We're putting stone-carving robots into sculpture studios, and the first few studios already have blocks standing in the yard. What they need is a robot arm with a milling cutter that roughs and finishes marble from any side. We'll build about 30 a year. I want the first ones cutting in customers' hands soon, and a studio has to be able to look after its own machine. The controller cabinet and the turntable under the block are separate purchases.

It should reach at least 2.6 m from its own centre line to the centre of its wrist, and still get 2.3 m out at 3 m above the floor, because the figures are tall. It has to turn a full circle and carry 240 kg at the tool flange, cutting head included. Every axis should manage 90°/s and come back to the same point within 0.1 mm. We need 20 kW at the cutter and at least 20 m/s at the rim of diamond tools from 40 to 85 mm across. The studios own ISO 50 holders, so it must take those. Its foot gets a patch of concrete 1.6 m square, and the whole machine must stay under 3.5 t, which is what their cranes lift.

Marble is cut wet, so expect slurry everywhere: joints and electrics to IP65. On site there's 400 V at 50 Hz with 40 kW to spare, water at 3 bar and air at 8 bar, all coming up from a duct in the floor. Our maker is a heavy machine shop with a sand foundry. Nobody there will cut dies or press tools for thirty machines, and only a small crew of fitters puts them together.

---

**1. What the stone and the payload ask.** An 85 mm cup wheel at 6,000 rpm has a rim speed of 26.7 m/s, so 20 kW means 20,000 / 26.7 = 750 N at the cutter. I estimate the head at 133 kg, or 1,300 N. Together they stay below the 240 kg payload (2,350 N), so the payload sizes shoulder and elbow. At the wrist the cut governs, as it acts 1.03 m out: 1,300 × 0.57 + 750 × 1.03 + 50 = 1,560 N m. A stalling wheel can push harder for a moment: 114 N m / 0.0425 m = 2.7 kN.

**2. Reach, and a pedestal to use it from.** The shoulder stands 350 mm out from the waist axis. The link arm is 1,250 mm and the forearm 1,300 mm, which gives 2,900 mm. With its foot on the floor, the shoulder would be 675 mm up. At 3 m height the wrist would then get only 350 + √(2,550² − 2,325²) = 1,400 mm out. A 1,200 mm pedestal raises that to 2,640 mm. The price is at the bottom: the link arm stops 5° above horizontal, so the wrist centre goes no lower than about 0.68 m. The cutter's tip lies about 1.03 m from the wrist centre and works below that.

**3. Balancing the shoulder.** At full stretch the payload alone asks 240 × 9.81 × 2.79 = 6,570 N m. With the arm's own mass I estimate 12,200 N m, against the drive's rated 8,170. A motor of 1.6 times the size would do it, even with the load's centre ahead of the flange, but would break up the family of three equal motors. Instead, a pulling hydraulic cylinder (60 bore, 40 rod) works against two gas accumulators. At 230 bar it pulls 36 kN on a 0.187 m lever, which is 6,800 N m, and leaves the motor 5,400.

**4. Wrist motors behind the elbow.** Three 11 kg motors at the wrist would add 33 × 9.81 × 2.55 = 825 N m at the shoulder and use up 41% of the 8,170 − 6,180 = 1,990 that are left with the load's centre ahead of the flange, as in section 5. Behind the elbow they help to balance the forearm. Three shafts carry their power forward. A solid 24 mm shaft over this length of about 1.07 m would whirl near 2,600 rpm. A 45 × 1.5 tube whirls at 6,600 to 7,000, depending on how stiffly its ends are held, above the motors' 5,400. At the wrist, three concentric gear lines drive roll, bend and turn.

**5. Torque, axis by axis.** Rated torque is the motor's standstill torque times the ratio, less 3% per gear pair and 15% in the reducer. I take the load's centre 0.33 m ahead of the flange, which is 0.57 m from the bend axis. Roll and bend then hold 240 × 9.81 × 0.57 = 1,340 N m plus an estimated 50 for the wrist's own weight, and shoulder and elbow 240 × 9.81 × 0.33 = 780 N m more than with the load at the flange.

| Axis | Holds, N m | Rated / peak, N m | Speed |
|---|---|---|---|
| Waist | no weight | 7,620 / 12,250 | 105°/s |
| Shoulder | 6,180 | 8,170 / 17,500 | 101°/s |
| Elbow | 5,780 | 7,710 / 12,250 | 107°/s |
| Roll | 1,390 | 1,450 / 3,600 | 136°/s |
| Bend | 1,390 | 1,520 / 3,600 | 129°/s |
| Turn | load up to 0.40 m off axis | 940 / 2,400 | 206°/s |

At 2.9 m, 0.1 mm is only 7 arc seconds. So every joint gets a cycloidal reducer with its own preloaded main bearings, and no separate joint bearing has to be set by the fitters.

**6. A full circle with a real end stop.** The waist turns ±185°, which a fixed stop can't allow. A cam under the turning reducer case therefore pushes a slider along a bar until it meets a buffer. For the drive's peak, 12,250 / 0.30 = 41 kN, the 25 mm bar has still to be worked out. Cables rise through a 90 mm bore in the waist, with a slack loop below to take the twist.

**7. The spindle at 45°.** With the spindle in line with the flange, the last axis would only spin the cutter about itself. Tilted by 45°, half a turn of the flange swings the cutter's direction through 90°, which gets it behind folds and under chins. The bought 20 kW spindle takes ISO 50 and runs to 12,000 rpm, so a 40 mm tool in a short holder can reach 25 m/s. Its frame is aluminium plate, since its mass comes out of the payload.

**8. Cast limbs, welded foot.** Base, column, link arm, wrist neck and swing frame are sand-cast in ductile iron; forearm and spindle bracket are A356. Sand patterns suit 30 a year, and castings give closed, tapering sections without long welds. Stiffness rules here: as a plain 198 × 254 box with 13 mm walls, the link arm's waist sees only about 9 MPa from an estimated 7 kN m. The pedestal is S235 plate. Its seat for the robot is machined after welding, when the distortion is over.

**9. Water, power and slurry.** The gear shafts fill the middle of the wrist, so spindle cable, hoses and sensor leads run outside in a 70 mm conduit that a studio can replace. A spring balancer holds its loop. Motor cables for elbow and wrist run inside the link arm. The main motors draw 25 A each, too much for the 2.5 mm² cores that the wrist motors have, so theirs are 4 mm². Reducers and gear rooms have lip seals; the converter box, the connector plate and the pedestal's panels have gaskets. Link arm and spindle hood aren't sealed, but drain. Terminal box and valve block stand inside the pedestal, behind screwed panels.

**Making**
- Castings: milled on the gantry machine or in fixtures, with holes drilled in jigs. The two of A356 first go to an outside heat treater for T6.
- Pedestal: plasma- and laser-cut plate. Each half of the shell has four bends, so no press tool is needed.
- Gears: 16MnCr5, hobbed and case-hardened. Spur flanks need honing after hardening.
- Wrist shafts: 42CrMo4, turned, with ground seats. The three long drive shafts are S235 tubes with welded hubs.
- Spindle frame: milled plate; bed and front plate are dowelled.
- Covers and lids: mostly laser-cut sheet.
- Bought: six servo motors with brakes, six reducers, three bevel pairs, spindle, accumulators, bearings, seals, conduit and connectors.

**Assembly and service**
1. Weld, machine and paint the pedestal; fit its equipment.
2. Join waist reducer, column and base; bolt them to the pedestal with eight M24 bolts.
3. Fit the waist motor, shoulder reducer, rear stop, shoulder motor and link arm.
4. Build the forearm with its shafts and motors on a bench, then hang it on the link arm.
5. Build the wrist from the neck outward; set the bevel gears and the transfer bearings with shims.
6. Pin and charge the counterbalance.
7. Add the milling head, then conduits, oil and panels.
8. Set each axis's zero with a gauge pin and notch. The studio can repeat this after a repair.

**Check against the brief**
- Reach 2.6 m: met, 2.9 m. At 3 m height: met, 2.64 m against 2.3.
- Full circle: met, 370°.
- 240 kg: met at the shoulder. Held far back overhead, it asks the shoulder for up to an estimated 7,300 N m. Main motors of 28 N m at standstill would give 6,350 and miss that by 950, so all three give 36. That makes 36 × 267 × 0.85 = 8,170 N m, 12% over the estimate. With the milling head the estimate is at most 5,200 in any pose. At the wrist 240 kg isn't shown: roll and bend have only 4 and 9% over an estimated load, so the wrist's own weight must first be worked out.
- 90°/s on every axis: the motors' top speeds allow it, with 101 on the slowest axis. With the full load at full stretch it isn't shown: the shoulder then takes 6,180 / (267 × 0.85) = 27 N m at 4,005 rpm, or 11.4 kW, and the elbow 5,780 / (252 × 0.85) = 27 N m at 3,780 rpm, or 10.7 kW, each from a motor rated 7 kW. The motors' short-time curve must cover that before release, or they must grow. It is also to be tested, because the motors give less torque near their top speed.
- 0.1 mm repeatability: to be tested.
- 20 kW and ISO 50: met at the spindle. In the worst pose a steady 20 kW cut asks 1,560 N m of roll and bend, more than their rated 1,450 and 1,520. Their reducers need a higher ratio, for which their speeds leave room.
- 20 m/s: met at 85 mm, with 26.7 m/s; missed below 64 mm on the long extension, because that is limited to 6,000 rpm. Smaller tools go straight on the tool holder, which has the same M24 nose and 28 mm spigot: at 9,600 rpm a 40 mm tool then reaches π × 0.040 × 9,600 / 60 = 20.1 m/s, but gives up the extension's 220 mm of reach. The holder's balance at that speed is still to be checked.
- 1.6 m patch: met, 1.4 m across the floor plate's flats.
- 3.5 t: met, 3.0 t.
- 40 kW: to be tested. The nameplates add up to 49 kW, but the axes move slowly while the spindle cuts. The controller has to cap the sum at 40 kW, losses included, which its supplier has yet to confirm.
- Water at 3 bar, air at 8 bar: connected; flow to be tested.
- IP65: to be tested.
- 30 a year without dies: met.
- First machines soon: not shown; lead times have still to be asked for.
- Upkeep by the studio: met for conduit and zero setting. The charged counterbalance and the shimmed gears still need a service plan.

Weak spots:
- Head and conduit limit bend to ±95°, and the conduit limits roll and turn together to ±180°.
- Missed: a safety valve for the counterbalance. A fast stroke on a hot day brings the accumulators to an estimated 340 bar of their 350. The cylinder head must get a valve that opens at 350 bar at the latest, into a closed catch tank; if it weeps at 340, the accumulators must grow. Its port, and room for tank and hose on a cylinder that swings between link arm and cable tray, have still to be worked out. The model that follows doesn't have them, and can't be released until they are in it.
- The A356 castings need a T6 treatment that the shop can't do itself, so their delivery hangs on the outside heat treater.
- The shoulder's rear stop has to hold the drive's peak torque and the load's pull together: 17,500 + 7,300 = 24,800 N m, or 98 kN on its 0.253 m lever. On four of the reducer's case screws, the worst placed would carry 84 kN, and with its preload it yields at 59. So the stop, of quenched and tempered 42CrMo4, spans eight, which brings that screw down to 42 kN. They can't take a crash at full speed as well: at 101°/s the payload alone brings ½ × 240 × (1.76 × 2.79)² = 2,900 J, which a buffer on a 0.253 m lever turns into 36,700 N m even if all its 20 mm gave way, and rubber gives less. So the controller must be ordered with a safety-rated limit that slows the shoulder to 20°/s ahead of the stop, where the payload brings 114 J, or at least 1,440 N m. A crash at that speed with the full load is still to be tested.
- The keyed 16 mm shaft ends in the turn line still need a fatigue test at peak torque. The turn's brake sits behind them, so a break would let the head swing: they must pass before the first delivery, or that peak must come down.

design.py (build123d, millimetres) builds the pieces and their assembly, and ends with product, the parts list, where each made piece names the folder of its shop programs. Its other words: bodies: what moves as one, the first standing still; joins: how the copies of a body hold; joints: a tree, each at 0 in the pose drawn; stops: copies that meet at the end of a range; loops: pins that close a linkage; couples: gears, screws, belts and cables; cables: drawn only; order: each copy with the way it comes from, and how far; show: about six seconds of the product at work; stands: false if it is held, hung or bolted down; mounted: what a wall, door or bench holds; bends: pressed aside as the other moves; yearly: how many are made in a year; spec: the ratings, loads, sizes and flows of such a product; turn: leaves its place by turning; drives: what moves each axis; tools: tool points with their payload. Part 1 of 6:

FILE: design.py
"""Marble sculpting robot: a six-axis heavy arm with a milling spindle, on a welded pedestal."""

import functools
import math
from collections import namedtuple

from build123d import *


ADD, CUT, KEEP = Mode.ADD, Mode.SUBTRACT, Mode.INTERSECT

# ---------------------------------------------------------------- axes and pose
PEDESTAL_H = 1200
SHOULDER_OUT, SHOULDER_H = 350, 675
LINK_L, ARM_L, ARM_DROP, FLANGE_OUT = 1250, 1300, 41, 240
POSE = {"A1": 15, "A2": -160.5, "A3": 142.5, "A4": -9, "A5": -1.5, "A6": 7}
LIMITS = {"A1": (-185, 185), "A2": (-162, -5), "A3": (-120, 155), "A4": (-350, 350), "A5": (-122.5, 122.5), "A6": (-350, 350)}
MASTER = {"A1": -48, "A2": -90, "A3": 42, "A4": 0, "A5": 0, "A6": 0}  # where each axis's gauge pin drops into its notch
HEAD_TILT, HEAD_AHEAD, HEAD_ABOVE = 45, 330, 307

FLOOR = Pos(0, 0, 0)
BASE = Pos(0, 0, PEDESTAL_H) * Rot(0, 0, -90)
COLUMN = BASE * Rot(0, 0, POSE["A1"])
LINK = COLUMN * Pos(SHOULDER_OUT, 0, SHOULDER_H) * Rot(0, POSE["A2"], 0)
ARM = LINK * Pos(LINK_L, 0, 0) * Rot(0, POSE["A3"], 0)
WRIST = ARM * Pos(ARM_L, 0, -ARM_DROP)
NECK = WRIST * Rot(POSE["A4"], 0, 0)
SWING = NECK * Rot(0, POSE["A5"], 0)
FLANGE = SWING * Pos(FLANGE_OUT, 0, 0) * Rot(POSE["A6"], 0, 0)
HEAD_ON_FLANGE = Rot(0, HEAD_TILT, 0) * Pos(HEAD_AHEAD, 0, HEAD_ABOVE)
HEAD = FLANGE * HEAD_ON_FLANGE

# ---------------------------------------------------------------- standard sizes and shop features
PITCH = {3: 0.5, 4: 0.7, 5: 0.8, 6: 1, 8: 1.25, 10: 1.5, 12: 1.75, 16: 2, 20: 2.5, 24: 3}
CLEARANCE = {3: 3.4, 4: 4.5, 5: 5.5, 6: 6.6, 8: 9, 10: 11, 12: 13.5, 16: 17.5, 24: 26}
CAP_HEAD = {3: (5.5, 2.5), 4: (7, 3), 5: (8.5, 4), 6: (10, 5), 8: (13, 6), 10: (16, 8), 12: (18, 10), 16: (24, 14)}  # ISO 4762: head, key
BUTTON_HEAD = {5: (9.5, 2.75, 3), 6: (10.5, 3.3, 4)}  # ISO 7380: head, height, key
COUNTERSUNK_HEAD = {12: (26.88, 8)}  # ISO 10642: head, key
SPOT_FACE = {5: 10, 6: 11, 8: 15, 10: 18, 12: 20, 16: 26}
SHRINK_FIT, SMALL_FIT, GEAR_FIT, BEARING_FIT, PILOT_PLAY, PIN_PLAY = 0.04, 0.03, 0.02, 0.01, 0.06, 0.03  # on the diameter, taken on the shaft, but for the stop slider in its hole
DOWEL_FIT, BUSH_FIT, SEAL_FIT = 0.01, 0.04, 0.08  # what these are sold over their size
HOUSING_FIT, SLOT_PLAY = 0.015, 0.03  # an N7 bore under a bearing's outer ring; a slot over its dowel
DRILL_POINT = 0.3  # of the diameter, at 118 degrees
LEAD_IN, DOWEL_L, PLUG_M, FINE_PITCH = 1, 24, 12, 1.5
EDGE_BREAK, SHEET_BREAK = 1, 0.4  # on the cut edges of plates and castings, and of sheet

WAYS = {"+X": Rot(0, 90, 0), "-X": Rot(0, -90, 0), "+Y": Rot(-90, 0, 0), "-Y": Rot(90, 0, 0), "+Z": Rot(0, 0, 0), "-Z": Rot(180, 0, 0)}
ORIGIN, SIDE = WAYS["+Z"], WAYS["-Y"]
Holes = namedtuple("Holes", "on spots d depth kind sunk sunk_d through pitch", defaults=(0, 0, False, 0))
Slot = namedtuple("Slot", "on ends width depth")
Mouth = namedtuple("Mouth", "on d sunk", defaults=(0,))  # of a bore that has a lead-in, so far under its face


def facing(way, x=0, y=0, z=0):
    """A place whose z points that way."""
    return Pos(x, y, z) * WAYS[way]


def polar(r, angle, x=0, y=0):
    return (x + r * math.cos(math.radians(angle)), y + r * math.sin(math.radians(angle)))


def ring(circle, count, start=0):
    return [polar(circle / 2, start + 360 * k / count) for k in range(count)]


def grid(xs, ys):
    return [(x, y) for x in xs for y in ys]


def square(half):
    return grid((-half, half), (-half, half))


def clear(on, spots, m, depth, sunk=0):
    return Holes(on, spots, CLEARANCE[m], depth, "drill", sunk, SPOT_FACE[m] if sunk else 0, True)


def tapped(on, spots, m, depth, through=False, pitch=0):
    return Holes(on, spots, m, depth, "tap", through=through, pitch=pitch or PITCH[m])


def reamed(on, spots, d, depth, through=False):
    return Holes(on, spots, d, depth, "ream", through=through)


def jig_reamed(on, spots, d, depth):
    """Blind, and reamed down to the drill's cone."""
    return Holes(on, spots, d, depth, "jig ream")


def plain(on, spots, d, depth, through=True):
    return Holes(on, spots, d, depth, "drill", through=through)


def seat_d(bearing):
    return bearing[1] - HOUSING_FIT


def oil_port(on, sunk, way):
    """Spot face, thread and oil way of a screw plug."""
    return [plain(on * Pos(0, 0, sunk), [(0, 0)], 20, sunk), tapped(on, [(0, 0)], PLUG_M, min(way, 16), way <= 16, FINE_PITCH), *[plain(on, [(0, 0)], 10.5, way, False)] * (way > 16)]


def gauge_hole(notch, near, far):
    """The thread of a mastering cartridge, through what lies between near and far over the face that has its notch."""
    return tapped(notch * Pos(0, 0, far), [(0, 0)], PLUG_M, far - near, True, FINE_PITCH)


def gauge_notch(on):
    return plain(on, [(0, 0)], 6, 0.5, False)


def dowel_slot(on, spot, toward, d, depth):
    """A dowel that only clocks a piece stands in a slot, which points to what centres the piece."""
    way = (Vector(*toward) - Vector(*spot)).normalized()
    return Slot(on, [tuple(Vector(*spot) + way * k)[:2] for k in (1, -1)], d + SLOT_PLAY, depth)


def other_side(h):
    """A pattern of through holes, seen from their far end."""
    return h._replace(on=h.on * Pos(0, 0, -h.depth) * WAYS["-Z"], spots=[(x, -y) for x, y in h.spots])


def head_room(h):
    """Sinks the screws that hold a casting by these holes while it is milled"""
    return plain(h.on, h.spots, CLEARANCE[16], 4.5, False)


def core_hole(h):
    """Diameter and full depth of the drill that goes first."""
    if h.kind == "tap":
        return round(h.d - h.pitch + 0.01, 1), h.depth + 2 * h.pitch
    return (h.d - 0.2 - 0.3 * (h.d > 13), h.depth + (h.kind == "ream")) if "ream" in h.kind else (h.d, h.depth)


def seats(h, lift=0):
    """The place of each hole's mouth, or of its counterbore's floor."""
    return [h.on * Pos(x, y, lift - h.sunk) for x, y in h.spots]


def drill(*patterns):
    for h in patterns:
        d, deep = core_hole(h)
        mouth = [(h.sunk_d / 2, 0), (h.sunk_d / 2, -h.sunk), (h.d / 2, -h.sunk)] if h.sunk else [(h.d / 2, 0)]
        step = [(d / 2, -z) for z in sorted({h.depth, deep})] if d < h.d else []
        foot = [(0, -h.depth)] if h.through else [*step, (0, -deep - DRILL_POINT * d)]
        bit = Solid.revolve(Face(Wire.make_polygon([(r, 0, z) for r, z in [(0, 0), *mouth, (h.d / 2, -h.depth), *foot]])), 360, Axis.Z)
        add([h.on * Pos(x, y) * bit for x, y in h.spots], mode=CUT)


def outline(points, radius=0):
    """A polygon; a point's third number, or else radius, rounds its corner."""
    corners = [p[:2] for p in points]
    if sum(a[0] * b[1] - a[1] * b[0] for a, b in zip(corners, corners[1:] + corners[:1])) < 0:
        points, corners = points[::-1], corners[::-1]
    with BuildSketch() as s:
        Polygon(*corners, align=None)
        for p in points:
            if r := p[2] if len(p) > 2 else radius:
                fillet(s.vertices().sort_by_distance((p[0], p[1], 0))[0], r)
    return s.sketch


def oblong(x0, x1, y0, y1, radius=0):
    return outline([(x0, y0), (x1, y0), (x1, y1), (x0, y1)], radius)


def disc(d):
    with BuildSketch() as s:
        Circle(d / 2)
    return s.sketch


def egg(x0, y0, r0, x1, y1, r1):
    """Two circles and their tangents."""
    way = math.degrees(math.atan2(y1 - y0, x1 - x0))
    lean = math.degrees(math.acos((r0 - r1) / math.hypot(x1 - x0, y1 - y0)))
    with BuildSketch() as s:
        with BuildLine():
            a = ThreePointArc(*[polar(r0, way + k, x0, y0) for k in (lean, 180, -lean)])
            b = ThreePointArc(*[polar(r1, way + k, x1, y1) for k in (-lean, 0, lean)])
            Line(a @ 1, b @ 0)
            Line(b @ 1, a @ 0)
        make_face()
    return s.sketch


def arc_band(r, width, first, last):
    with BuildSketch() as s:
        with BuildLine(mode=Mode.PRIVATE):
            arc = CenterArc((0, 0), r, first, last - first)
        SlotArc(arc, width)
    return s.sketch


def slab(on, sketch, z0, z1, mode=ADD):
    extrude(on * Pos(0, 0, z0) * sketch, z1 - z0, dir=Plane(on).z_dir, mode=mode)


def cut_slot(s):
    with BuildSketch() as shape:
        SlotCenterPoint(tuple((Vector(*s.ends[0]) + Vector(*s.ends[1])) / 2)[:2], s.ends[0], s.width)
    slab(s.on, shape.sketch, -s.depth, 0, CUT)


def side_slab(sketch, y0, y1, mode=ADD):
    """A sketch in x and z, from y0 to y1."""
    slab(SIDE, sketch, -y0, -y1, mode)


def drum(on, d, z0, z1, mode=ADD):
    with Locations(on * Pos(0, 0, (z0 + z1) / 2)):
        Cylinder(d / 2, abs(z1 - z0), mode=mode)


def block(x0, x1, y0, y1, z0, z1, mode=ADD, on=ORIGIN):
    with Locations(on * Pos((x0 + x1) / 2, (y0 + y1) / 2, (z0 + z1) / 2)):
        Box(abs(x1 - x0), abs(y1 - y0), abs(z1 - z0), mode=mode)


def turned(profile, on=ORIGIN, mode=ADD):
    """A profile of (radius, height) about the z of that place."""
    revolve(on * Rot(90, 0, 0) * outline(profile), Axis(on.position, Plane(on).z_dir), mode=mode)


def faced_pad(on, sketch, depth, stock):
    """A seat on a casting. Its edge is cast with a bevel, so that it is left broken when the stock is faced off."""
    with BuildPart() as p:
        slab(ORIGIN, sketch, -depth, stock)
        chamfer(p.faces().sort_by(Axis.Z)[-1].edges(), EDGE_BREAK + stock)
    return on * p.part


def lead_in(*mouths):
    for m in mouths:
        turned([(m.d / 2 - LEAD_IN, 0), (m.d / 2 + LEAD_IN, 0), (m.d / 2 - LEAD_IN, -2 * LEAD_IN)], m.on * Pos(0, 0, -m.sunk), CUT)


def hexagon(flats):
    return outline(ring(flats / math.cos(math.pi / 6), 6))


def stepped(outside, inside=(), start=0, edge=0.5):
    """The profile of a turned piece from its steps, each (diameter, where it ends); outer corners are chamfered, and a low step is a lead-in cone."""
    def chain(steps):
        return [(d / 2, z) for (d, end), begin in zip(steps, [start, *(s[1] for s in steps)]) for z in (begin, end)]
    points = chain(outside) + chain(inside or [(0, outside[-1][1])])[::-1]
    profile = []
    for a, b, c in zip(points[-1:] + points, points, points[1:] + points[:1]):
        back, on = Vector(*a) - Vector(*b), Vector(*c) - Vector(*b)
        size = min(edge, back.length / 2.5, on.length / 2.5)
        short, long = sorted((back, on), key=lambda v: v.length)
        if b[0] and back.cross(on).Z < 0 and short.length < 0.6:
            profile.append(tuple(Vector(*b) + long.normalized() * 2 * short.length)[:2])
        elif b[0] and back.cross(on).Z < 0:
            profile += [tuple(Vector(*b) + way.normalized() * size)[:2] for way in (back, on)]
        else:
            profile.append(b)
    return profile


Gear = namedtuple("Gear", "module teeth")
BACKLASH = 0.1


def tip_d(g):
    return g.module * (g.teeth + 2)


def tooth_gap(g):
    """The space between two involute teeth, 20 degrees, on +x."""
    pitch_r = g.module * g.teeth / 2
    base_r, root_r, out_r = pitch_r * math.cos(math.radians(20)), pitch_r - 1.25 * g.module, pitch_r + 1.1 * g.module
    low_r = max(base_r, root_r + 0.3 * g.module)
    involute = lambda r: math.sqrt((r / base_r) ** 2 - 1) - math.acos(base_r / r)
    half = lambda r: math.degrees((math.pi * g.module / 2 + BACKLASH) / (2 * pitch_r) - involute(pitch_r) + involute(r))
    with BuildSketch() as gap:
        with BuildLine():
            a, b = [ThreePointArc(*[polar(r, side * half(r)) for r in (low_r, pitch_r, out_r)]) for side in (1, -1)]
            floor = half(low_r) - math.degrees(0.2 * g.module / root_r)
            Polyline(a @ 0, polar(root_r, floor), polar(root_r, -floor), b @ 0)
            Line(a @ 1, b @ 1)
        make_face()
    return gap.sketch.face()


def tooth_gaps(g):
    """A tooth stands on +x."""
    gap = tooth_gap(g)
    return Sketch([Rot(0, 0, 360 * (k + 0.5) / g.teeth) * gap for k in range(g.teeth)])


Key = namedtuple("Key", "w h length shaft_depth hub_depth")  # DIN 6885 A, some in its low form
Keyed = namedtuple("Keyed", "key d z")  # a key, its shaft's diameter, and where its middle lies
SMALL_KEY, GEAR_KEY, LOW_KEY, WAIST_KEY = Key(5, 5, 12, 3, 2.3), Key(5, 5, 16, 3, 2.3), Key(6, 4, 12, 2.5, 1.6), Key(14, 6, 20, 4, 2.1)
SnapRing = namedtuple("SnapRing", "groove wide thick slot")  # SB series, for bores
ShaftRing = namedtuple("ShaftRing", "groove wide thick slot lug gap eye")  # DIN 471

# ---------------------------------------------------------------- motors, reducers and bevel sets as sold
Motor = namedtuple("Motor", "size length flange pilot_d circle screw shaft_d shaft_l key torque")
MAIN_MOTOR = Motor(190, 310, 16, 180, 215, 12, 32, 58, Key(10, 8, 50, 5, 3.3), 36)  # IEC 60072 flange FF215
WRIST_MOTOR = Motor(120, 235, 12, 110, 130, 8, 24, 50, Key(8, 7, 40, 4, 3.3), 8)  # IEC 60072 flange FF130
MOTOR_PILOT_H, SHAFT_SHOULDER, MOTOR_WAY_D, MOTOR_PAD_HALF = 4, 5, 80, 97

# heights from the face on which the case is screwed down, toward the output
Reducer = namedtuple("Reducer", "ratio flange_d flange_t body_d body_h pilot_d pilot_h core_d out_d out_h nose_d case_ring case_screw out_ring out_screw")
REDUCER_1 = Reducer(71, 510, 75, 448, 127, 440, 6, 400, 400, 135, 180, ring(476, 24, 7.5), 12, ring(330, 18), 16)
REDUCER_2 = Reducer(267, 456, 32, 392, 53, 360, 10, 320, 406, 120, 130, ring(428, 36, 5), 12, ring(186, 16, 11.25), 16)
REDUCER_3 = Reducer(252, 310, 28, 262, 45, 250, 24, 216, 256, 60, 120, ring(284, 24, 7.5), 10, ring(180, 14), 16)
REDUCER_4 = Reducer(71, 240, 22, 196, 50, 184, 10, 166, 166, 58, 86, ring(216, 12, 15), 10, ring(146, 12, 15), 10)
REDUCER_5 = Reducer(65, 232, 20, 184, 44, 184, 20, 156, 156, 50, 92, ring(210, 16, 11.25), 8, ring(124, 10, 18), 10)
REDUCER_6 = Reducer(84, 214, 16, 174, 29, 170, 30, 144, 156, 34, 60, ring(194, 16, 11.25), 8, ring(124, 8, 22.5), 10)
NOSE_H, RUNNING_GAP = 5, 0.5
REDUCERS = dict(enumerate((REDUCER_1, REDUCER_2, REDUCER_3, REDUCER_4, REDUCER_5, REDUCER_6), 1))
# A dowel between two screws clocks each flange: it is pressed into the link, and stands in a slot of the reducer.
CLOCK_D, CLOCK_L, CLOCK_IN = 8, 16, 10
CASE_PINS = {n: Rot(0, 0, 90 * (n == 4)) * Pos(math.hypot(*r.case_ring[0]), 0) * (WAYS["-Z"] if n == 5 else ORIGIN) for n, r in REDUCERS.items()}
CARRIER_PINS = {n: Rot(0, 0, 180 / len(r.out_ring) * (n in (1, 3))) * facing("-Z", math.hypot(*r.out_ring[0]), 0, r.out_h) for n, r in REDUCERS.items()}
# the waist's drain, and filler and drain of shoulder and elbow, sunk in the reducers' cases
CASE_PORTS = {n: [Rot(0, 0, angle) * facing("+X", d / 2 - 5, 0, z) for angle in angles] for n, d, z, angles in (
    (1, REDUCER_1.body_d, 110, [90]), (2, REDUCER_2.flange_d, REDUCER_2.flange_t / 2, [90, 270]), (3, REDUCER_3.flange_d, REDUCER_3.flange_t / 2, [90, 270]))}

# Zerol bevel gears: their thrust always presses them back on a shim, which is picked at assembly to set mounting distance and backlash.
Bevel = namedtuple("Bevel", "module teeth mate face bore hub back key shim")  # back: from the apex to the hub's end; shim: its diameter
SHIM_T = 1
BEND_PINION, BEND_WHEEL = Bevel(3, 22, 26, 13, 40, 54, 57, LOW_KEY, 56), Bevel(3, 26, 22, 13, 24, 38, 51, LOW_KEY, 35)
TURN_PINION, TURN_WHEEL = Bevel(2.5, 18, 20, 11, 16, 28, 39, GEAR_KEY, 21), Bevel(2.5, 20, 18, 11, 16, 30, 39, GEAR_KEY, 26)
BEND_PINION_SEAT, BEND_WHEEL_SEAT, TURN_SEAT, TURN_STUB = BEND_PINION.back + SHIM_T, BEND_WHEEL.back + SHIM_T, TURN_PINION.back + SHIM_T, 20


def bevel_key(b, apex=0, way=1):
    """The key under a bevel gear's hub, on a shaft along which the gear's apex lies there."""
    return Keyed(b.key, b.bore, apex + way * (b.back - 1 - b.key.length / 2))


def motor_holes(m, on, depth, through=False):
    """The screws of those that go through a wall are set with thread sealant."""
    return tapped(on, ring(m.circle, 4, 45), m.screw, depth, through)


def centre_hole(m):
    """DIN 332 D, in the shaft's end."""
    return tapped(Pos(0, 0, m.shaft_l), [(0, 0)], m.screw, 2 * m.screw + 4)


def case_holes(r, on, depth):
    return tapped(on, r.case_ring, r.case_screw, depth)


def clock_hole(on):
    return jig_reamed(on, [(0, 0)], CLOCK_D, CLOCK_IN + 1)


# ---------------------------------------------------------------- pedestal
PEDESTAL_HALF, PEDESTAL_FACE = 560, 275
SHELL_T, SHELL_BEND_R, TOP_PLAY = 12, 20, 0.2
FLOOR_HALF, FLOOR_T, FLOOR_HOLE_D = 700, 40, 500
TOP_T, TOP_STOCK, TOP_BOSS_HALF = 38, 2, 208  # faced after welding, all but a boss in its middle
COLLAR_D, COLLAR_WALL, COLLAR_L = 300, 5, 90  # keeps the water on the top plate out of the cable hole
DOOR_Z, DOOR_W, DOOR_H, DOOR_R, DOOR_RIM, DOOR_FRAME_T = 620, 360, 760, 30, 60, 20
GASKET_T, PANEL_T, PANEL_INSET = 2, 3, 15
GUSSET_T, GUSSET_OUT, GUSSET_H, GUSSET_APART = 15, 135, 800, 165
ANCHOR_HOLES = plain(Pos(0, 0, FLOOR_T), [tuple(Vector(FLOOR_HALF - 40, y).rotate(Axis.Z, 45 + 90 * k))[:2] for k in range(4) for y in (-100, 0, 100)], 24, FLOOR_T)
PANEL_SPOTS = grid((-DOOR_W / 2 - 27, DOOR_W / 2 + 27), (-400, -135, 135, 400))
GAUGE_SPOTS, GAUGE_D = grid((-65, 65), (130, 290)), 63
FRAME_HOLES = tapped(Pos(0, 0, DOOR_FRAME_T), PANEL_SPOTS, 6, DOOR_FRAME_T, True)
PANEL_HOLES = clear(Pos(0, 0, PANEL_T), PANEL_SPOTS, 6, PANEL_T)
DOORS = [facing(way, side * PEDESTAL_HALF, 0, DOOR_Z) * Rot(0, 0, side * 90) for way, side in (("-X", -1), ("+X", 1))]
SHELF_T, SHELF_W, SHELF_Z = 10, 600, 420
EQUIPMENT_FEET = grid((-135, 135), (-80, 80))
EQUIPMENT_Y = 150
SHELF_HOLES = tapped(Pos(0, 0, SHELF_T), [(x, y + side * EQUIPMENT_Y) for side in (1, -1) for x, y in EQUIPMENT_FEET], 8, SHELF_T, True)
SHELF_EARTH_HOLE = tapped(Pos(-240, EQUIPMENT_Y, SHELF_T), [(0, 0)], 6, SHELF_T, True)

# ---------------------------------------------------------------- base
FOOT_HALF, FOOT_T, FOOT_R, FOOT_PAD, FOOT_RELIEF = 415, 32, 90, 215, 8
FOOT_SPOTS = [(sx * x, sy * y) for x, y in ((385, 300), (325, 380)) for sx, sy in square(1)]
FOOT_HOLES = Holes(Pos(0, 0, FOOT_T), FOOT_SPOTS, CLEARANCE[24], FOOT_T, "drill", 2, 48, True)
FOOT_PIN_SPOTS, FOOT_PIN_D, FOOT_PIN_L = [(380, -245), (-380, 245)], 20, 50
BASE_H, BASE_ROOF, BASE_WALL, BASE_BORE, BASE_SEAT_D, ROOF_SEAT_D = 205, 30, 14, 100, 420, 370
BASE_CONE = [(0, FOOT_RELIEF), (340, FOOT_RELIEF), (338, 50), (262, 165, 40), (232, 192), (222, BASE_H), (0, BASE_H)]
BASE_ROOM = [(0, -10), (312, -10), (312, 55, 30), (228, BASE_H - BASE_ROOF, 20), (0, BASE_H - BASE_ROOF)]
WING_ROWS = [(FOOT_T - 4, 342, 180, 404, 88), (190, 246, 188, 396, 34), (208, 222, 200, 378, 30)]  # z, half length, inner and outer y, corner
FORK_Y, FORK_Z = (212, 376), (104, 186)
WING_ROOM = [(-286, 212), (286, 212), (286, 318), (228, 376), (-228, 376), (-286, 318)]
FORK_WINDOW = [(185, 104), (262, 104), (216, 178), (130, 178)]
PLUG_BOX_X, PLUG_BOX_W, PLUG_BOX_H = -395, 250, 185
RATING_PAD_X, RATING_PAD_HALF, RATING_PAD_Z = 308, 62, (93, 177)
CORED_WALL, PLUG_FLANGE_T, CORED_FROM = 20, 27, 200  # the pad and the plug box are cored from inside, to the cone's wall
PLUG_FACE = facing("-X", PLUG_BOX_X, 0, 105) * Rot(0, 0, -90)
PLUG_SPOTS = grid((-108, 0, 108), (-58, 58))
PLUG_PLATE_T = 4
Socket = namedtuple("Socket", "y half screw_x")  # its insert is 36 high, and its screws are 32 apart
MOTOR_SOCKET, DATA_SOCKET = Socket(24, 56, 65), Socket(-24, 32, 41.5)  # heavy-duty connector sizes 24B and 10B
PLUG_PLATE_HOLES = tapped(PLUG_FACE, PLUG_SPOTS, 6, 14)
SOCKET_HALF, SOCKET_SCREW_Y = 18, 16
BASE_CARRIER_HOLES = clear(facing("-Z", z=BASE_H - BASE_ROOF), REDUCER_1.out_ring, 16, BASE_ROOF)
TUBE_D, TUBE_BORE, TUBE_FLANGE_D, TUBE_FLANGE_T, TUBE_TOP = 100, 90, 140, 8, 406
TUBE_RING, TUBE_GROOVE = (95, 3), (95.4, 18, 22)  # the O-ring under the waist's oil; its groove's diameter, from and to
TUBE_SPOTS = ring(122, 4, 45)
LOOP_R, LOOP_Z = 170, 100  # the harness lies in a slack loop under the roof, which takes up the waist's twist
BASE_TUBE_HOLES = tapped(facing("-Z", z=BASE_H - BASE_ROOF), TUBE_SPOTS, 6, 14)
BASE_EARTH_HOLE = tapped(facing("-Z", -110, 0, BASE_H - BASE_ROOF) * Rot(0, 0, 110), [(0, 0)], 6, 12)
# The waist's trailing stop: a cam under the reducer's case pushes a slider along a bar until it meets a buffer, 2 degrees past either limit
STOP_X, STOP_Z, STOP_HALF_X, STOP_BAR_D, STOP_LUG_Y, STOP_LUG_TOP = -297, 212, 28, 25, 101, 240
SLIDER_HALF, FINGER_HALF, FINGER_TOP, STOP_RING = 25, 12, 264, (25, 45, 12)
SLIDER_TRAVEL = STOP_LUG_Y - STOP_RING[2] - SLIDER_HALF
STOP_BAR_HOLES = [reamed(facing(way, STOP_X, side * PLUG_BOX_W / 2, STOP_Z), [(0, 0)], STOP_BAR_D, PLUG_BOX_W / 2 - STOP_LUG_Y, True) for way, side in (("+Y", 1), ("-Y", -1))]
BAR_RING, BAR_RING_Y, STOP_BAR_L = ShaftRing(23.9, 3, 1.2, 1.3, 4.4, 4.2, 2), PLUG_BOX_W / 2 + 1.5, 260  # a circlip just clear of each cast lug keeps the bar in
SLIDER_HOLE = reamed(facing("+Y", 0, SLIDER_HALF), [(0, 0)], STOP_BAR_D + PIN_PLAY, 2 * SLIDER_HALF, True)
STOP_PLATE_T, CAM_R, CAM_HALF, CAM_SCREWS = 20, 305, 18, (0, 1, 22, 23)
CAM_HOLES = clear(Pos(0, 0, STOP_PLATE_T), [REDUCER_1.case_ring[k] for k in CAM_SCREWS], 12, STOP_PLATE_T)
WAIST_GAUGE = Pos(290, 0, 238)  # on the stop cam
BASE_NOTCH = gauge_notch(Rot(0, 0, MASTER["A1"]) * WAIST_GAUGE)

# ---------------------------------------------------------------- column
COLUMN_Z, COLUMN_TOP, GEAR_ROOM_D, GEAR_ROOM_TOP = BASE_H + REDUCER_1.out_h, 420, 390, 390
WAIST_FACE = facing("-Z", z=COLUMN_Z)
COLUMN_R = REDUCER_1.flange_d / 2
COLUMN_DISC = [(COLUMN_R, COLUMN_Z + EDGE_BREAK), (COLUMN_R, 368, 30), (232, 408, 40), (150, COLUMN_TOP - 3), (0, COLUMN_TOP - 3)]
WAIST_PINION, WAIST_WHEEL, WAIST_GEAR_Z = Gear(2.5, 26), Gear(2.5, 94), (362, 386)
WAIST_CENTRES, WAIST_MOTOR_ANGLE, WAIST_SLEEVE_D = 150, 120, 130
WAIST_MOTOR_PAD = Rot(0, 0, WAIST_MOTOR_ANGLE) * Pos(WAIST_CENTRES, 0, COLUMN_TOP)
TUBE_SEAL = (100, 120, 12)
GROMMET_D, GROMMET_T, GROMMET_SQUEEZE = 110, 10, 2  # closes the hollow waist and holds its cables, which are bedded in sealant
RISERS = {"process": (-17, -10, 45), "arm": (25, -8, 32), "waist": (-20, 25, 13), "shoulder": (12, 31, 13), "data": (-4, 35, 8)}  # x, y and diameter
CHEEK_Y, CHEEK_WEB_Y, SHOULDER_MOTOR_Y = -30, 6, 25
SHOULDER_FACE = facing("-Y", SHOULDER_OUT, CHEEK_Y, SHOULDER_H)
SHOULDER_MOTOR_PAD = facing("+Y", SHOULDER_OUT, SHOULDER_MOTOR_Y, SHOULDER_H)
CHEEK_CENTRE, CHEEK_R, CHEEK_HEEL, CHEEK_DISH_D = (354, 667), 250, (165, 446, 88), 410
CHEEK_LEAN, CHEEK_OUT_Y = 9, 86
HEEL_POCKET = [(98, 422), (116, 610), (163, 545), (209, 497), (262, 467), (295, 463), (295, 447), (190, 422)]  # its floor feeds the rim from the waist ring
TAIL_Y, TAIL_WEB = (-135, -75), 18
PIVOT_X, PIVOT_Z, PIVOT_BOSS_D, PIVOT_PIN_D, PIVOT_Y, PIVOT_BACK_Y = -440, 630, 140, 45, -191.5, -71
TAIL = [(112, 395), (112, 800, 25), (10, 735, 200), (-250, 700, 300), (PIVOT_X, 696), (-485, 580), (-300, 440, 150), (-190, 395)]
TAIL_POCKET = [(55, 530), (55, 715), (-10, 700), (-120, 682), (-120, 530)]
TAIL_WINDOW = (-25, 70, 425, 505)
STOP_PAD_X, STOP_PAD_Z, STOP_PAD_Y = 326, (396, 444), -90
TRAY_Z, TRAY_T, TRAY_SPOTS = 424, 10, [(88, -195), (132, -180)]
TRAY_PAD_HOLES = tapped(Pos(0, 0, TRAY_Z), TRAY_SPOTS, 10, 22)
BOX_PAD = facing("+Y", -270, TAIL_Y[1] + 4, 590)
BOX_SPOTS = grid((-90, 90), (-30, 30))
BOX_PAD_HOLES = tapped(BOX_PAD, BOX_SPOTS, 6, 14)
COLUMN_WAIST_HOLES = case_holes(REDUCER_1, WAIST_FACE, 20)
COLUMN_SHOULDER_HOLES = case_holes(REDUCER_2, SHOULDER_FACE, 22)
COLUMN_CLAMP_HOLES = plain(WAIST_FACE, [polar(238, angle) for angle in (45, 75, 105, 135, 180, 195, 285, 315)], 6.6, 64)  # to hold it on the machine's table
COLUMN_FLATS = (253, 915)  # y and z of the flats on which it lies there
COLUMN_OIL_HOLE = tapped(Pos(0, 0, COLUMN_TOP), [(-150, -25)], PLUG_M, COLUMN_TOP - GEAR_ROOM_TOP, True, FINE_PITCH)
BASE_CLOCK_HOLE, COLUMN_CLOCK_HOLES = clock_hole(WAIST_FACE * CARRIER_PINS[1]), [clock_hole(WAIST_FACE * CASE_PINS[1]), clock_hole(SHOULDER_FACE * CASE_PINS[2])]
CAM_AT = WAIST_FACE * Pos(0, 0, REDUCER_1.flange_t)
CAM_GAUGE_HOLE = tapped(Pos(WAIST_GAUGE.position.X, 0, STOP_PLATE_T), [(0, 0)], PLUG_M, STOP_PLATE_T, True, FINE_PITCH)
BASE_MOUTHS = [Mouth(Pos(0, 0, BASE_H), REDUCER_1.nose_d), Mouth(BASE_CARRIER_HOLES.on, BASE_BORE)]
COLUMN_MOUTHS = [Mouth(WAIST_FACE, REDUCER_1.pilot_d), Mouth(WAIST_FACE, TUBE_SEAL[1], GEAR_ROOM_TOP - COLUMN_Z), Mouth(SHOULDER_FACE, REDUCER_2.pilot_d), Mouth(WAIST_MOTOR_PAD, MAIN_MOTOR.pilot_d),
                 Mouth(SHOULDER_MOTOR_PAD, MAIN_MOTOR.pilot_d), Mouth(facing("-Y", PIVOT_X, PIVOT_Y, PIVOT_Z), PIVOT_PIN_D)]

# ---------------------------------------------------------------- link arm
HUB_Y, HUB_D, HUB_T = CHEEK_Y - REDUCER_2.out_h, 406, 34
HUB_RING_D, HUB_RING_Y, HUB_WELL_D, HUB_LID_D = 330, -207, 224, 326
ELBOW_FACE_Y = -135
LINK_HEAD_Y = ELBOW_FACE_Y - REDUCER_3.out_h
LINK_HEAD_D, LINK_HEAD_T, LINK_LID_Y, LINK_WELL_D, LINK_LID_D, LID_T = 300, 34, -252, 212, 240, 3
LINK_ROWS = [(0, -330, -170, 197), (160, -360, -160, 190), (320, -386, -168, 163), (480, -404, -183, 141), (640, -412, -196, 129),
             (800, -403, -205, 127), (960, -380, -210, 133), (1120, -334, -207, 138), (1250, -282, -202, 133)]  # x, outer and inner y, half height
LINK_WALL, LINK_ROOM_X = 13, (200, 1114)
SCOOP = [(0, -HUB_RING_Y), (168, -HUB_RING_Y), (176, 300, 70), (132, 365), (132, 420), (0, 420)]
SCOOP_MOUTH_AT, SCOOP_MOUTH_R = (-62, -112), 208
LINK_INLET = (-332, -208, -88, 70)
LINK_OUTLET = (930, 1050, -325, -255)
FORK_AT, FORK_R, FORK_CHEEKS, FORK_PIN_D = (26, 197), 58, ((-324, -267), (HUB_RING_Y, -154)), 40
FORK_SEAT_D, FORK_SEAT_Y = 36, -180
BUFFER_LUG_X, BUFFER_LUG_Y, BUFFER_LUG_Z = -12, -62, -253
ELBOW_STOP_R, ELBOW_STOP_Y, ELBOW_STOP_HALF, ELBOW_STOP_TOP = 180, -158, 18, -142
ELBOW_STOP_X, ELBOW_STOP_ROOT = (-20, 18), (45, -180)  # its sides; its root's half height and y
HUB_FACE, LINK_HEAD_FACE = facing("+Y", 0, HUB_Y), facing("+Y", LINK_L, LINK_HEAD_Y)
LINK_HUB_HOLES = clear(facing("-Y", 0, HUB_Y - HUB_T), REDUCER_2.out_ring, 16, HUB_T)
LINK_HEAD_HOLES = clear(facing("-Y", LINK_L, LINK_HEAD_Y - LINK_HEAD_T), REDUCER_3.out_ring, 16, LINK_HEAD_T)
HUB_LID_HOLES = tapped(facing("-Y", 0, HUB_RING_Y), ring(244, 3, 60), 5, 12)
HEAD_LID_HOLES = tapped(facing("-Y", LINK_L, LINK_LID_Y), ring(226, 4, 45), 5, 12)
HOLDER_SPOTS = [(0, -56), (0, 56)]
LINK_HOLDER_PADS = [facing("-Y", 300, -389), facing("-Y", 1000, -377)]
HOLDER_PAD_T, HOLDER_BOSS_D, HOLDER_BOSS_T = 20, 22, 28  # only a boss behind each screw stands inside the wall
SHOULDER_BUFFER_HOLE = tapped(facing("-X", BUFFER_LUG_X, BUFFER_LUG_Y, BUFFER_LUG_Z), [(0, 0)], 8, 16)
ELBOW_BUFFER_HOLE = tapped(facing("+Z", LINK_L - ELBOW_STOP_R, ELBOW_STOP_Y, ELBOW_STOP_HALF), [(0, 0)], 8, 2 * ELBOW_STOP_HALF, True)
LINK_EARTH_HOLE = tapped(facing("-X", LINK_L - ELBOW_STOP_R + ELBOW_STOP_X[0], -194, 28), [(0, 0)], 6, 12)
FORK_SCREW_HOLE = tapped(facing("-Y", FORK_AT[0], FORK_SEAT_Y, FORK_AT[1]), [(0, 0)], 12, 20)
CARRIER_ON_HUB, CARRIER_ON_HEAD = facing("-Y", 0, CHEEK_Y), facing("-Y", LINK_L, ELBOW_FACE_Y)
LINK_CLOCK_HOLES = [clock_hole(CARRIER_ON_HUB * CARRIER_PINS[2]), clock_hole(CARRIER_ON_HEAD * CARRIER_PINS[3])]
LINK_MOUTHS = [Mouth(HUB_FACE, REDUCER_2.nose_d), Mouth(LINK_HEAD_FACE, REDUCER_3.nose_d), Mouth(facing("-Y", FORK_AT[0], FORK_CHEEKS[0][0], FORK_AT[1]), FORK_PIN_D)]
ELBOW_LUG_Y, ELBOW_GAUGE_R, ELBOW_GAUGE_LUG = -174, 178, (23, 49)
SHOULDER_GAUGE, ELBOW_GAUGE = Rot(0, -4, 0) * facing("-Z", 0, -50, -REDUCER_2.flange_d / 2), facing("-Y", LINK_L + ELBOW_GAUGE_R, ELBOW_LUG_Y)
LINK_GAUGE_HOLES = [gauge_hole(SHOULDER_GAUGE, 3, 51), gauge_hole(ELBOW_GAUGE, *ELBOW_GAUGE_LUG)]
# The shoulder's rear stop is a plate under eight screws of the reducer's case; its buffer meets a boss behind the link arm's lug
REAR_STOP_SCREWS, REAR_STOP_BOSS_X, REAR_STOP_EDGE = (9, 10, 11, 12, 13, 14, 15, 16), 42, 62
REAR_STOP_TURN = Rot(0, 0, -LIMITS["A2"][0] + 1 - 90)
REAR_STOP_HOLES = clear(Pos(0, 0, STOP_PLATE_T), [REDUCER_2.case_ring[k] for k in REAR_STOP_SCREWS], 12, STOP_PLATE_T)
REAR_BUFFER_HOLE = tapped(REAR_STOP_TURN * facing("-Y", -BUFFER_LUG_Z, REAR_STOP_EDGE, STOP_PLATE_T / 2), [(0, 0)], 8, 16)

# ---------------------------------------------------------------- forearm
ARM_BACK, ARM_WALL, ARM_BACK_T, ARM_FRONT_T = -190, 12, 24, 44
BAND_X, BAND_D = -368, 240  # from the wrist centre, as are all places in the wrist
ARM_FRONT = ARM_L + BAND_X
ARM_ROWS = [(ARM_BACK + 6, 135, -172, 128, 0.98), (-30, 130, -188, 138, 0.86), (130, 127, -188, 124, 0.73), (290, 125, -180, 104, 0.63), (450, 123, -169, 90, 0.58),
            (610, 122, -163, 83, 0.56), (770, 121, -162, 80, 0.55), (ARM_FRONT, 120, -161, 79, 0.55)]  # x, half width, bottom, top, fullness (0.55 is round)
ARM_BACK_PLATE = (-172, 130, -138, 138)
ELBOW_FACE = facing("-Y", 0, ELBOW_FACE_Y)
ELBOW_MOTOR_PAD, ELBOW_MOTOR_WALL = facing("+Y", 0, 136), 46
ELBOW_LUG_ANGLES = (-7, MASTER["A3"])
ELBOW_SEAL, ELBOW_WALL_Z, ELBOW_WALL_BORE = (56, 72, 8), (REDUCER_3.pilot_h + 2, 38), 236  # a plate behind the reducer shuts its oil in
ELBOW_SEAT_Z = ELBOW_WALL_Z[0] + ELBOW_SEAL[2]
ARM_CREASE, ARM_CREASE_R = [(150, 119, -62), (330, 103, -107), (510, 74, -133), (690, 38, -147)], 12  # x, y and z of a bead down each flank
SHAFT_CIRCLE = 164
ARM_FRONT_FACE = facing("+X", ARM_FRONT, 0, -ARM_DROP)
SHAFT_ANGLES = {4: 180, 5: 60, 6: 300}
SHAFT_SPOTS = {axis: polar(SHAFT_CIRCLE / 2, angle) for axis, angle in SHAFT_ANGLES.items()}
WRIST_MOTOR_PADS = {axis: facing("-X", ARM_BACK, y, -x - ARM_DROP) for axis, (x, y) in SHAFT_SPOTS.items()}
PINION_BEARING, PINION_SEAL = (25, 52, 15), (25, 47, 7)  # 6205
# The wrist housing holds the roll and bend pinions' bearings in. The turn pinion's pocket is too wide for that, so its bearings lie behind a circlip
PINION_RING, PINION_SUNK = SnapRing(53.5, 2.3, 1.5, 1.6), {4: 0, 5: 0, 6: 4}
PINION_SEAT = {axis: sunk + 2 * PINION_BEARING[2] for axis, sunk in PINION_SUNK.items()}
PINION_GROOVE = ARM_FRONT_FACE * Pos(*SHAFT_SPOTS[6], -PINION_SUNK[6])
BAND_PIN_SPOTS, BAND_PIN_D = [polar(108, 0), polar(108, 120)], 8
ARM_ELBOW_HOLES = case_holes(REDUCER_3, ELBOW_FACE, 26)
ARM_BAND_HOLES = case_holes(REDUCER_4, ARM_FRONT_FACE, 26)
ARM_PIN_HOLES = reamed(ARM_FRONT_FACE, BAND_PIN_SPOTS, BAND_PIN_D, 14)
ARM_TOP_PAD, ARM_TOP_PAD_X, ARM_TOP_PAD_HALF = 132, (60, 280), 56
ARM_CEILING = ARM_TOP_PAD - 25  # the pad is cored from below to one thickness
ARM_HOLDER_PAD = Pos(125, 0, ARM_TOP_PAD) * Rot(0, 0, 50)
POST_PAD, POST_SPOTS = Pos(238, -12, ARM_TOP_PAD), square(28)
ARM_CLIP_HOLE = tapped(facing("-Z", ARM_BACK + 14, -100, ARM_BACK_PLATE[0]), [(0, 0)], 8, 16)
ARM_CLOCK_HOLE, ARM_NOTCH = clock_hole(ELBOW_FACE * CASE_PINS[3]), gauge_notch(Rot(0, -MASTER["A3"], 0) * Pos(-LINK_L) * ELBOW_GAUGE)
ARM_MOUTHS = [Mouth(ELBOW_FACE, REDUCER_3.pilot_d), Mouth(ELBOW_MOTOR_PAD, MAIN_MOTOR.pilot_d), *[Mouth(pad, WRIST_MOTOR.pilot_d) for pad in WRIST_MOTOR_PADS.values()],
              *[Mouth(ARM_FRONT_FACE * Pos(*spot), *size) for axis, spot in SHAFT_SPOTS.items() for size in ((PINION_BEARING[1],), (PINION_SEAL[1], PINION_SEAT[axis]))]]

# ---------------------------------------------------------------- wrist
ROLL_FACE = facing("+X", -290)
NECK_X = -290 + REDUCER_4.out_h
NECK_FLANGE_D, NECK_FLANGE_T = 170, 18
NECK_COLLAR_D, NECK_COLLAR_H = 124, 3  # the flange's back is faced down to this collar, for the screws' heads
NECK_TUBE = [(0, NECK_X), (61, NECK_X), (61, -205), (54, -160, 200), (50, -60), (50, 0), (0, 0)]
NECK_HEAD_D, NECK_HEAD_Y, NECK_RIM_D, NECK_RIM_Y, NECK_ROOM_D = 124, -58, 156, 40, 92
BEND_FACE_Y = 118
BEND_FACE = facing("-Y", 0, BEND_FACE_Y)
NECK_FACE_Y = BEND_FACE_Y - REDUCER_5.out_h
TUBE_BEARING, TUBE_BEARING_X, NECK_BEARING = (50, 72, 12), -300, (50, 80, 16)  # 6910, and 6010 right behind the bend pinion
NECK_BEARING_X = -BEND_PINION_SEAT - NECK_BEARING[2]
NECK_SEAT_X, NECK_SPIGOT, NECK_BORE, NECK_THROAT = NECK_BEARING_X - 10, 14, 84, 74  # both wrist shafts go in from behind with their pinions on
TRUNNION_D, TRUNNION_Y, SWING_BEARING, SWING_SEAL = 55, (-40, -79), (60, 78, 10), (60, 72, 4)
TRUNNION_COLLAR, SWING_FLOAT = 2.5, 0.5  # the bend reducer alone locates the swing frame, so the swing bearing stands clear of its seat's floor
SWING_SEAT = TRUNNION_COLLAR + SWING_BEARING[2] + SWING_FLOAT
NECK_FLANGE_HOLES = clear(facing("+X", NECK_X + NECK_FLANGE_T), REDUCER_4.out_ring, 10, NECK_FLANGE_T)
NECK_RIM_HOLES = tapped(facing("+Y", 0, NECK_FACE_Y), REDUCER_5.out_ring, 10, 19)
BARREL_D, BARREL_Y = 236, 76
CASE_Y, CASE_FLOOR_Y, COVER_T = (-62, -96), -79, 14
CROSS_X, CROSS_BEARING, CROSS_THROAT, CROSS_THROAT_Y, BEVEL_ROOM_D = 104, (30, 55, 13), 50, 10, 60  # 6006
TRANSFER_BEARING = (20, 42, 15)  # 32004, back to back: a shim under the transfer wheel sets their play to 0.02, once the trunnion is pressed in
CROSS_RING, CROSS_RING_Z = SnapRing(56.5, 2.3, 1.5, 1.6), 74  # takes the thrust of the cross shaft's bevel
CASE_EGG, CASE_ROOM = (-22, 0, 86, CROSS_X - 4, 0, 60), (0, 0, 69, CROSS_X, 0, 45)
COVER_SPOTS = [(x, side * z) for x, z in ((-88, 36), (-12, 76), (72, 59.5), (143, 31)) for side in (1, -1)]
TURN_FACE_X = 186
TURN_FACE = facing("+X", TURN_FACE_X)
BRIDGE = [(71, -12), (140, -107), (TURN_FACE_X, -107), (TURN_FACE_X, 107), (140, 107), (71, 12)]
SWING_BEND_HOLES = case_holes(REDUCER_5, facing("+Y", 0, BEND_FACE_Y), 18)
SWING_TURN_HOLES = case_holes(REDUCER_6, TURN_FACE, 16)
SWING_COVER_HOLES = tapped(facing("-Y", 0, CASE_Y[1]), COVER_SPOTS, 5, 12)
SWING_OIL_FACES = [facing(way, 146, -16, side * 100) for way, side in (("+Z", 1), ("-Z", -1))]  # filler and drain of the last bevel pair's room
SWING_OIL_HOLES, FLARE_FROM = [oil_port(on, 7, 80) for on in SWING_OIL_FACES], 0.5
BRIDGE_SLOPE = math.degrees(math.atan2(BRIDGE[4][1] - BRIDGE[5][1], BRIDGE[4][0] - BRIDGE[5][0]))
BEND_BUFFER_HOLES = [tapped(Rot(turn, 0, 0) * Pos(BRIDGE[5][0], 0, BRIDGE[5][1]) * Rot(0, -BRIDGE_SLOPE, 0), [(92, 0)], 8, 16) for turn in (0, 180)]  # they meet the neck
ROLL_GAUGE, BEND_GAUGE = ROLL_FACE * Pos(-91, 0, REDUCER_4.body_h), facing("-Y", -90, -54)  # on the neck and on the swing frame
NECK_GAUGE_HOLE, NECK_NOTCH = gauge_hole(ROLL_GAUGE, 10, 26), gauge_notch(BEND_GAUGE)
SWING_GAUGE_HOLE = gauge_hole(BEND_GAUGE, *[BEND_GAUGE.position.Y - y for y in CASE_Y])
NECK_CLOCK_HOLES = [clock_hole(ROLL_FACE * CARRIER_PINS[4]), clock_hole(BEND_FACE * CARRIER_PINS[5])]
SWING_CLOCK_HOLES = [clock_hole(BEND_FACE * CASE_PINS[5]), clock_hole(TURN_FACE * CASE_PINS[6])]
NECK_MOUTHS = [Mouth(facing("-X", NECK_X), REDUCER_4.nose_d), Mouth(NECK_RIM_HOLES.on, NECK_ROOM_D), Mouth(facing("-Y", 0, NECK_HEAD_Y), TRUNNION_D)]
CASE_DEEP = CASE_FLOOR_Y - CASE_Y[1]
SWING_MOUTHS = [Mouth(SWING_BEND_HOLES.on, REDUCER_5.body_d), Mouth(TURN_FACE, REDUCER_6.pilot_d), Mouth(SWING_COVER_HOLES.on, SWING_BEARING[1], CASE_DEEP),
                Mouth(SWING_COVER_HOLES.on, SWING_SEAL[1], CASE_DEEP + SWING_SEAT), Mouth(SWING_COVER_HOLES.on * Pos(CROSS_X), CROSS_BEARING[1], CASE_DEEP)]

# ---------------------------------------------------------------- milling head
ADAPTER_D, ADAPTER_T = 196, 22
STEM_HALF, STEM_R, STEM_WALL, STEM_FLOOR, STEM_MITRE, STEM_L = 45, 14, 9, 16, 30, 48
BOX_HALF, BOX_L, BOX_COVER_T, FRONT_T, BED_T = 120, 545, 2, 35, 20
BRACKET_TOP, BRACKET_MOUTH = (-250, -8, 110), (-218, -82, 52)  # from x, to x, half width
BRACKET_SPOTS = grid((-75, -150, -222), (-74, 74))
BRACKET_TOP_FACE = HEAD_ON_FLANGE * Pos(0, 0, -BOX_HALF)
BRACKET_TOP_HOLES = tapped(BRACKET_TOP_FACE, BRACKET_SPOTS, 10, 24)
BRACKET_FOOT_HOLES = clear(facing("+X", ADAPTER_T + STEM_FLOOR), grid((-25, 0, 25), (-25, 25)), 12, STEM_FLOOR)
CLAMP_PLATE_HALF, CLAMP_PLATE_T = 34, 8  # spreads the six screws' 370 kN over the casting's floor
CLAMP_PLATE_HOLES = clear(Pos(0, 0, CLAMP_PLATE_T), BRACKET_FOOT_HOLES.spots, 12, CLAMP_PLATE_T)

BRACKET_PIN_SPOTS, BRACKET_PIN_D, BRACKET_PIN_L = [(-25, 0), (25, 0)], 12, 28
BRACKET_PIN_HOLE = reamed(facing("-X", ADAPTER_T), BRACKET_PIN_SPOTS[:1], BRACKET_PIN_D, STEM_FLOOR, True)
BRACKET_PIN_SLOT = dowel_slot(BRACKET_PIN_HOLE.on, *BRACKET_PIN_SPOTS[::-1], BRACKET_PIN_D, STEM_FLOOR)
NOZZLE_SPOTS, NOZZLE_M = square(102), 10
SPINDLE_D, SPINDLE_L, SPINDLE_FLANGE_D, SPINDLE_FLANGE_T, SPINDLE_RING = 184, 460, 222, 20, ring(204, 8, 22.5)
SPINDLE_AXIS, SPINDLE_STATOR = facing("+X"), (-330, -110)
GAUGE_LINE, TAPER_D, TAPER_L = 80, 69.85, 101.75  # ISO 50, 7:24
HOLDER_END, EXTENSION_D, EXTENSION_L, CUTTER_D, CUTTER_L, WATER_D = 150, 50, 220, 85, 45, 10
BED_HALF, BED_BACK, BED_NOTCH, BED_NOTCH_DEEP = BOX_HALF - BOX_COVER_T, -BOX_L + BED_T, (-90, 90), 13
HOOD_LAP = 12  # over a rebate in the front plate
TOOL_PILOT_D, TOOL_PILOT_L = 28, 10  # ground spigots centre extension and cup wheel
SADDLE_X, SADDLE_T, SADDLE_R, SADDLE_FOOT, SADDLE_SPOTS = -320, 30, 108, 86, [(0, -70), (0, 70)]
SADDLE_LUG, SADDLE_SLIT, SADDLE_BOLT_Z = (60, 116), 10, 105  # half width and top; a bolt draws the slit shut on the spindle
BED_Z = BED_T / 2 - BOX_HALF
BED_END_SPOTS = [(-BED_Z, y) for y in (-62, 0, 62)]
BED_HOLES = clear(Pos(0, 0, BED_T - BOX_HALF), BRACKET_SPOTS, 10, BED_T)
BED_PIN_D, BED_PIN_SPOTS, FRONT_PIN_SPOTS = 10, [(-112, 74), (-186, -74)], [(-BED_Z, -80), (-BED_Z, 80)]
BRACKET_TOP_PINS, BED_FRONT_PINS = reamed(BRACKET_TOP_FACE, BED_PIN_SPOTS, BED_PIN_D, 14), jig_reamed(facing("+X", -FRONT_T), FRONT_PIN_SPOTS, BED_PIN_D, 14)
BED_PIN_HOLE, BED_PIN_SLOT = reamed(BED_HOLES.on, BED_PIN_SPOTS[:1], BED_PIN_D, BED_T, True), dowel_slot(BED_HOLES.on, *BED_PIN_SPOTS[::-1], BED_PIN_D, BED_T)
FRONT_PIN_HOLE = reamed(BED_FRONT_PINS.on * WAYS["-Z"], FRONT_PIN_SPOTS[:1], BED_PIN_D, 14)
FRONT_PIN_SLOT = dowel_slot(FRONT_PIN_HOLE.on, *FRONT_PIN_SPOTS[::-1], BED_PIN_D, FRONT_PIN_HOLE.depth)
BED_SADDLE_HOLES = clear(facing("-Z", SADDLE_X, 0, -BOX_HALF), SADDLE_SPOTS, 10, BED_T)
BED_END_HOLES = [tapped(facing("+X", -FRONT_T), BED_END_SPOTS, 8, 18), tapped(facing("+X", BED_BACK) * Rot(180, 0, 0), BED_END_SPOTS, 8, 18)]
HOOD_SIDE_X, HOOD_BACK_X = (-70 - FRONT_T, -290, -480), BED_T / 2 - BOX_L
BED_SIDE_HOLES = [tapped(facing(way, 0, side * BED_HALF, BED_Z), [(x, 0) for x in HOOD_SIDE_X], 5, 12) for way, side in (("+Y", 1), ("-Y", -1))]
FRONT_BED_HOLES = clear(facing("+X"), BED_END_SPOTS, 8, FRONT_T, 9)
FRONT_SPINDLE_HOLES = tapped(facing("+X"), SPINDLE_RING, 8, 20)
FRONT_NOZZLE_HOLES = tapped(facing("+X"), NOZZLE_SPOTS, NOZZLE_M, FRONT_T, True)
SADDLE_HOLES = tapped(facing("-Z", SADDLE_X, 0, BED_T - BOX_HALF), SADDLE_SPOTS, 10, 24)
SADDLE_BOLT_HOLES = [clear(facing(way, SADDLE_X, side * SADDLE_LUG[0], SADDLE_BOLT_Z), [(0, 0)], 10, SADDLE_LUG[0] - SADDLE_SLIT / 2) for way, side in (("+Y", 1), ("-Y", -1))]
SADDLE_FACE = SPINDLE_AXIS * Pos(0, 0, SADDLE_X + SADDLE_T / 2)
SADDLE_SLOT = Slot(SADDLE_FACE, [(SADDLE_SLIT - SPINDLE_D / 2, 0), (-SADDLE_LUG[1] - SADDLE_SLIT, 0)], SADDLE_SLIT, SADDLE_T)
HOOD_FRONT_X = HOOD_LAP / 2 - FRONT_T
FRONT_EDGE_HOLES = [tapped(facing(way, HOOD_FRONT_X, side * BED_HALF), [(0, -70), (0, 70)], 5, 10) for way, side in (("+Y", 1), ("-Y", -1))]
FRONT_EDGE_HOLES += [tapped(Pos(HOOD_FRONT_X, 0, BED_HALF), [(0, -70), (0, 70)], 5, 10)]
REAR_FACE = facing("+X", -BOX_L) * Rot(180, 0, 0)
REAR_BED_HOLES = clear(REAR_FACE, BED_END_SPOTS, 8, BED_T, 5)
CONDUIT_D, THIN_CONDUIT_D, HOLDER_H, HOLDER_FOOT = 70, 48, 52, 10
REAR_SOCKET_HOLES = tapped(REAR_FACE, square(42), 6, BED_T, True)
REAR_EDGE_HOLES = [tapped(facing(way, HOOD_BACK_X, side * BED_HALF), [(0, -55), (0, 55)], 5, 12) for way, side in (("+Y", 1), ("-Y", -1))]
REAR_EDGE_HOLES += [tapped(Pos(HOOD_BACK_X, 0, BED_HALF), [(0, -20), (0, 20)], 5, 12)]
HOOD_BEND_R, HOOD_SEAM_Z, HOOD_SIDE = 4, 20, facing("+Y", 0, BED_HALF)  # the far side is butt-welded on and ground flush
HOOD_HOLES = [clear(h.on * Pos(0, 0, BOX_COVER_T), h.spots, 5, BOX_COVER_T) for h in BED_SIDE_HOLES + REAR_EDGE_HOLES + FRONT_EDGE_HOLES]
SPINDLE_PORTS, SPINDLE_PORT_L, SPINDLE_SOCKET_L = {k: polar(54, 110 + 36 * k) for k in (0, 2, 4, 5, 7, 9)}, 14, 22  # by the place of each line in the bundle

# ---------------------------------------------------------------- wrist gearing
# One oil bath runs through open bearings from the wrist housing to the turn reducer; wrist housing and swing frame each have a filler and a drain.
# Gears are pressed on cold over their keys, on the bench. The flanks of all spur gears are honed after hardening, which no step lists
# At the turn's peak its first bevel pair carries 48 N m: 1,370 MPa on the flanks and 320 at the roots.
WRIST_PINIONS, WHEEL_W = {4: Gear(2, 20), 5: Gear(2, 20), 6: Gear(2, 24)}, 14
WRIST_WHEELS = {axis: Gear(g.module, SHAFT_CIRCLE // g.module - g.teeth) for axis, g in WRIST_PINIONS.items()}
WHEEL_Z, WHEEL_BORE = {6: 4, 5: 22, 4: 40}, {6: 16, 5: 46, 4: 84}  # z from the forearm's end
WHEEL_KEYS = {6: GEAR_KEY, 5: LOW_KEY, 4: LOW_KEY}
HUB_PLAY, KEYWAY_PLAY = 0.04, 0.15  # of the drive shafts' hubs over a motor's shaft, and over its key
PINION_STUB, PINION_KEY = (-96, -48), Keyed(Key(8, 7, 32, 4, 3.3), WRIST_MOTOR.shaft_d + HUB_PLAY, -73)
HUB_KEYWAY = PINION_KEY.key._replace(w=PINION_KEY.key.w + KEYWAY_PLAY)
DRIVE_TUBE_D, DRIVE_TUBE_WALL = 45, 1.5  # between the motor and the pinion's bearings it would whirl at about 7,000 rpm; the motors reach 5,400
DRIVE_HUB_SEAT, DRIVE_HUB_L = 50, 58
DRIVE_HUB_Z = (ARM_BACK - ARM_FRONT + SHAFT_SHOULDER + 2, PINION_STUB[1])  # the rear hub, greased, slides on the motor's shaft as the forearm warms
DRIVE_TUBE_L = DRIVE_HUB_Z[1] - DRIVE_HUB_Z[0] - 2 * DRIVE_HUB_SEAT
INNER_BEARING, INNER_BEARING_X, INNER_RING = (17, 35, 10), -328, SnapRing(36.2, 2.3, 1.5, 1.6)  # 6003, clear of the bend wheel's fit
NEEDLE_BEARING = (17, 30, 13)  # NA 4903, C3: its seat is ground to size, and the bend pinion closes it to a press fit
NEEDLE_X = -TURN_SEAT - NEEDLE_BEARING[2]
BEND_TUBE_D, BEND_TUBE_BORE, TURN_SHAFT_D = 55, 26, 20
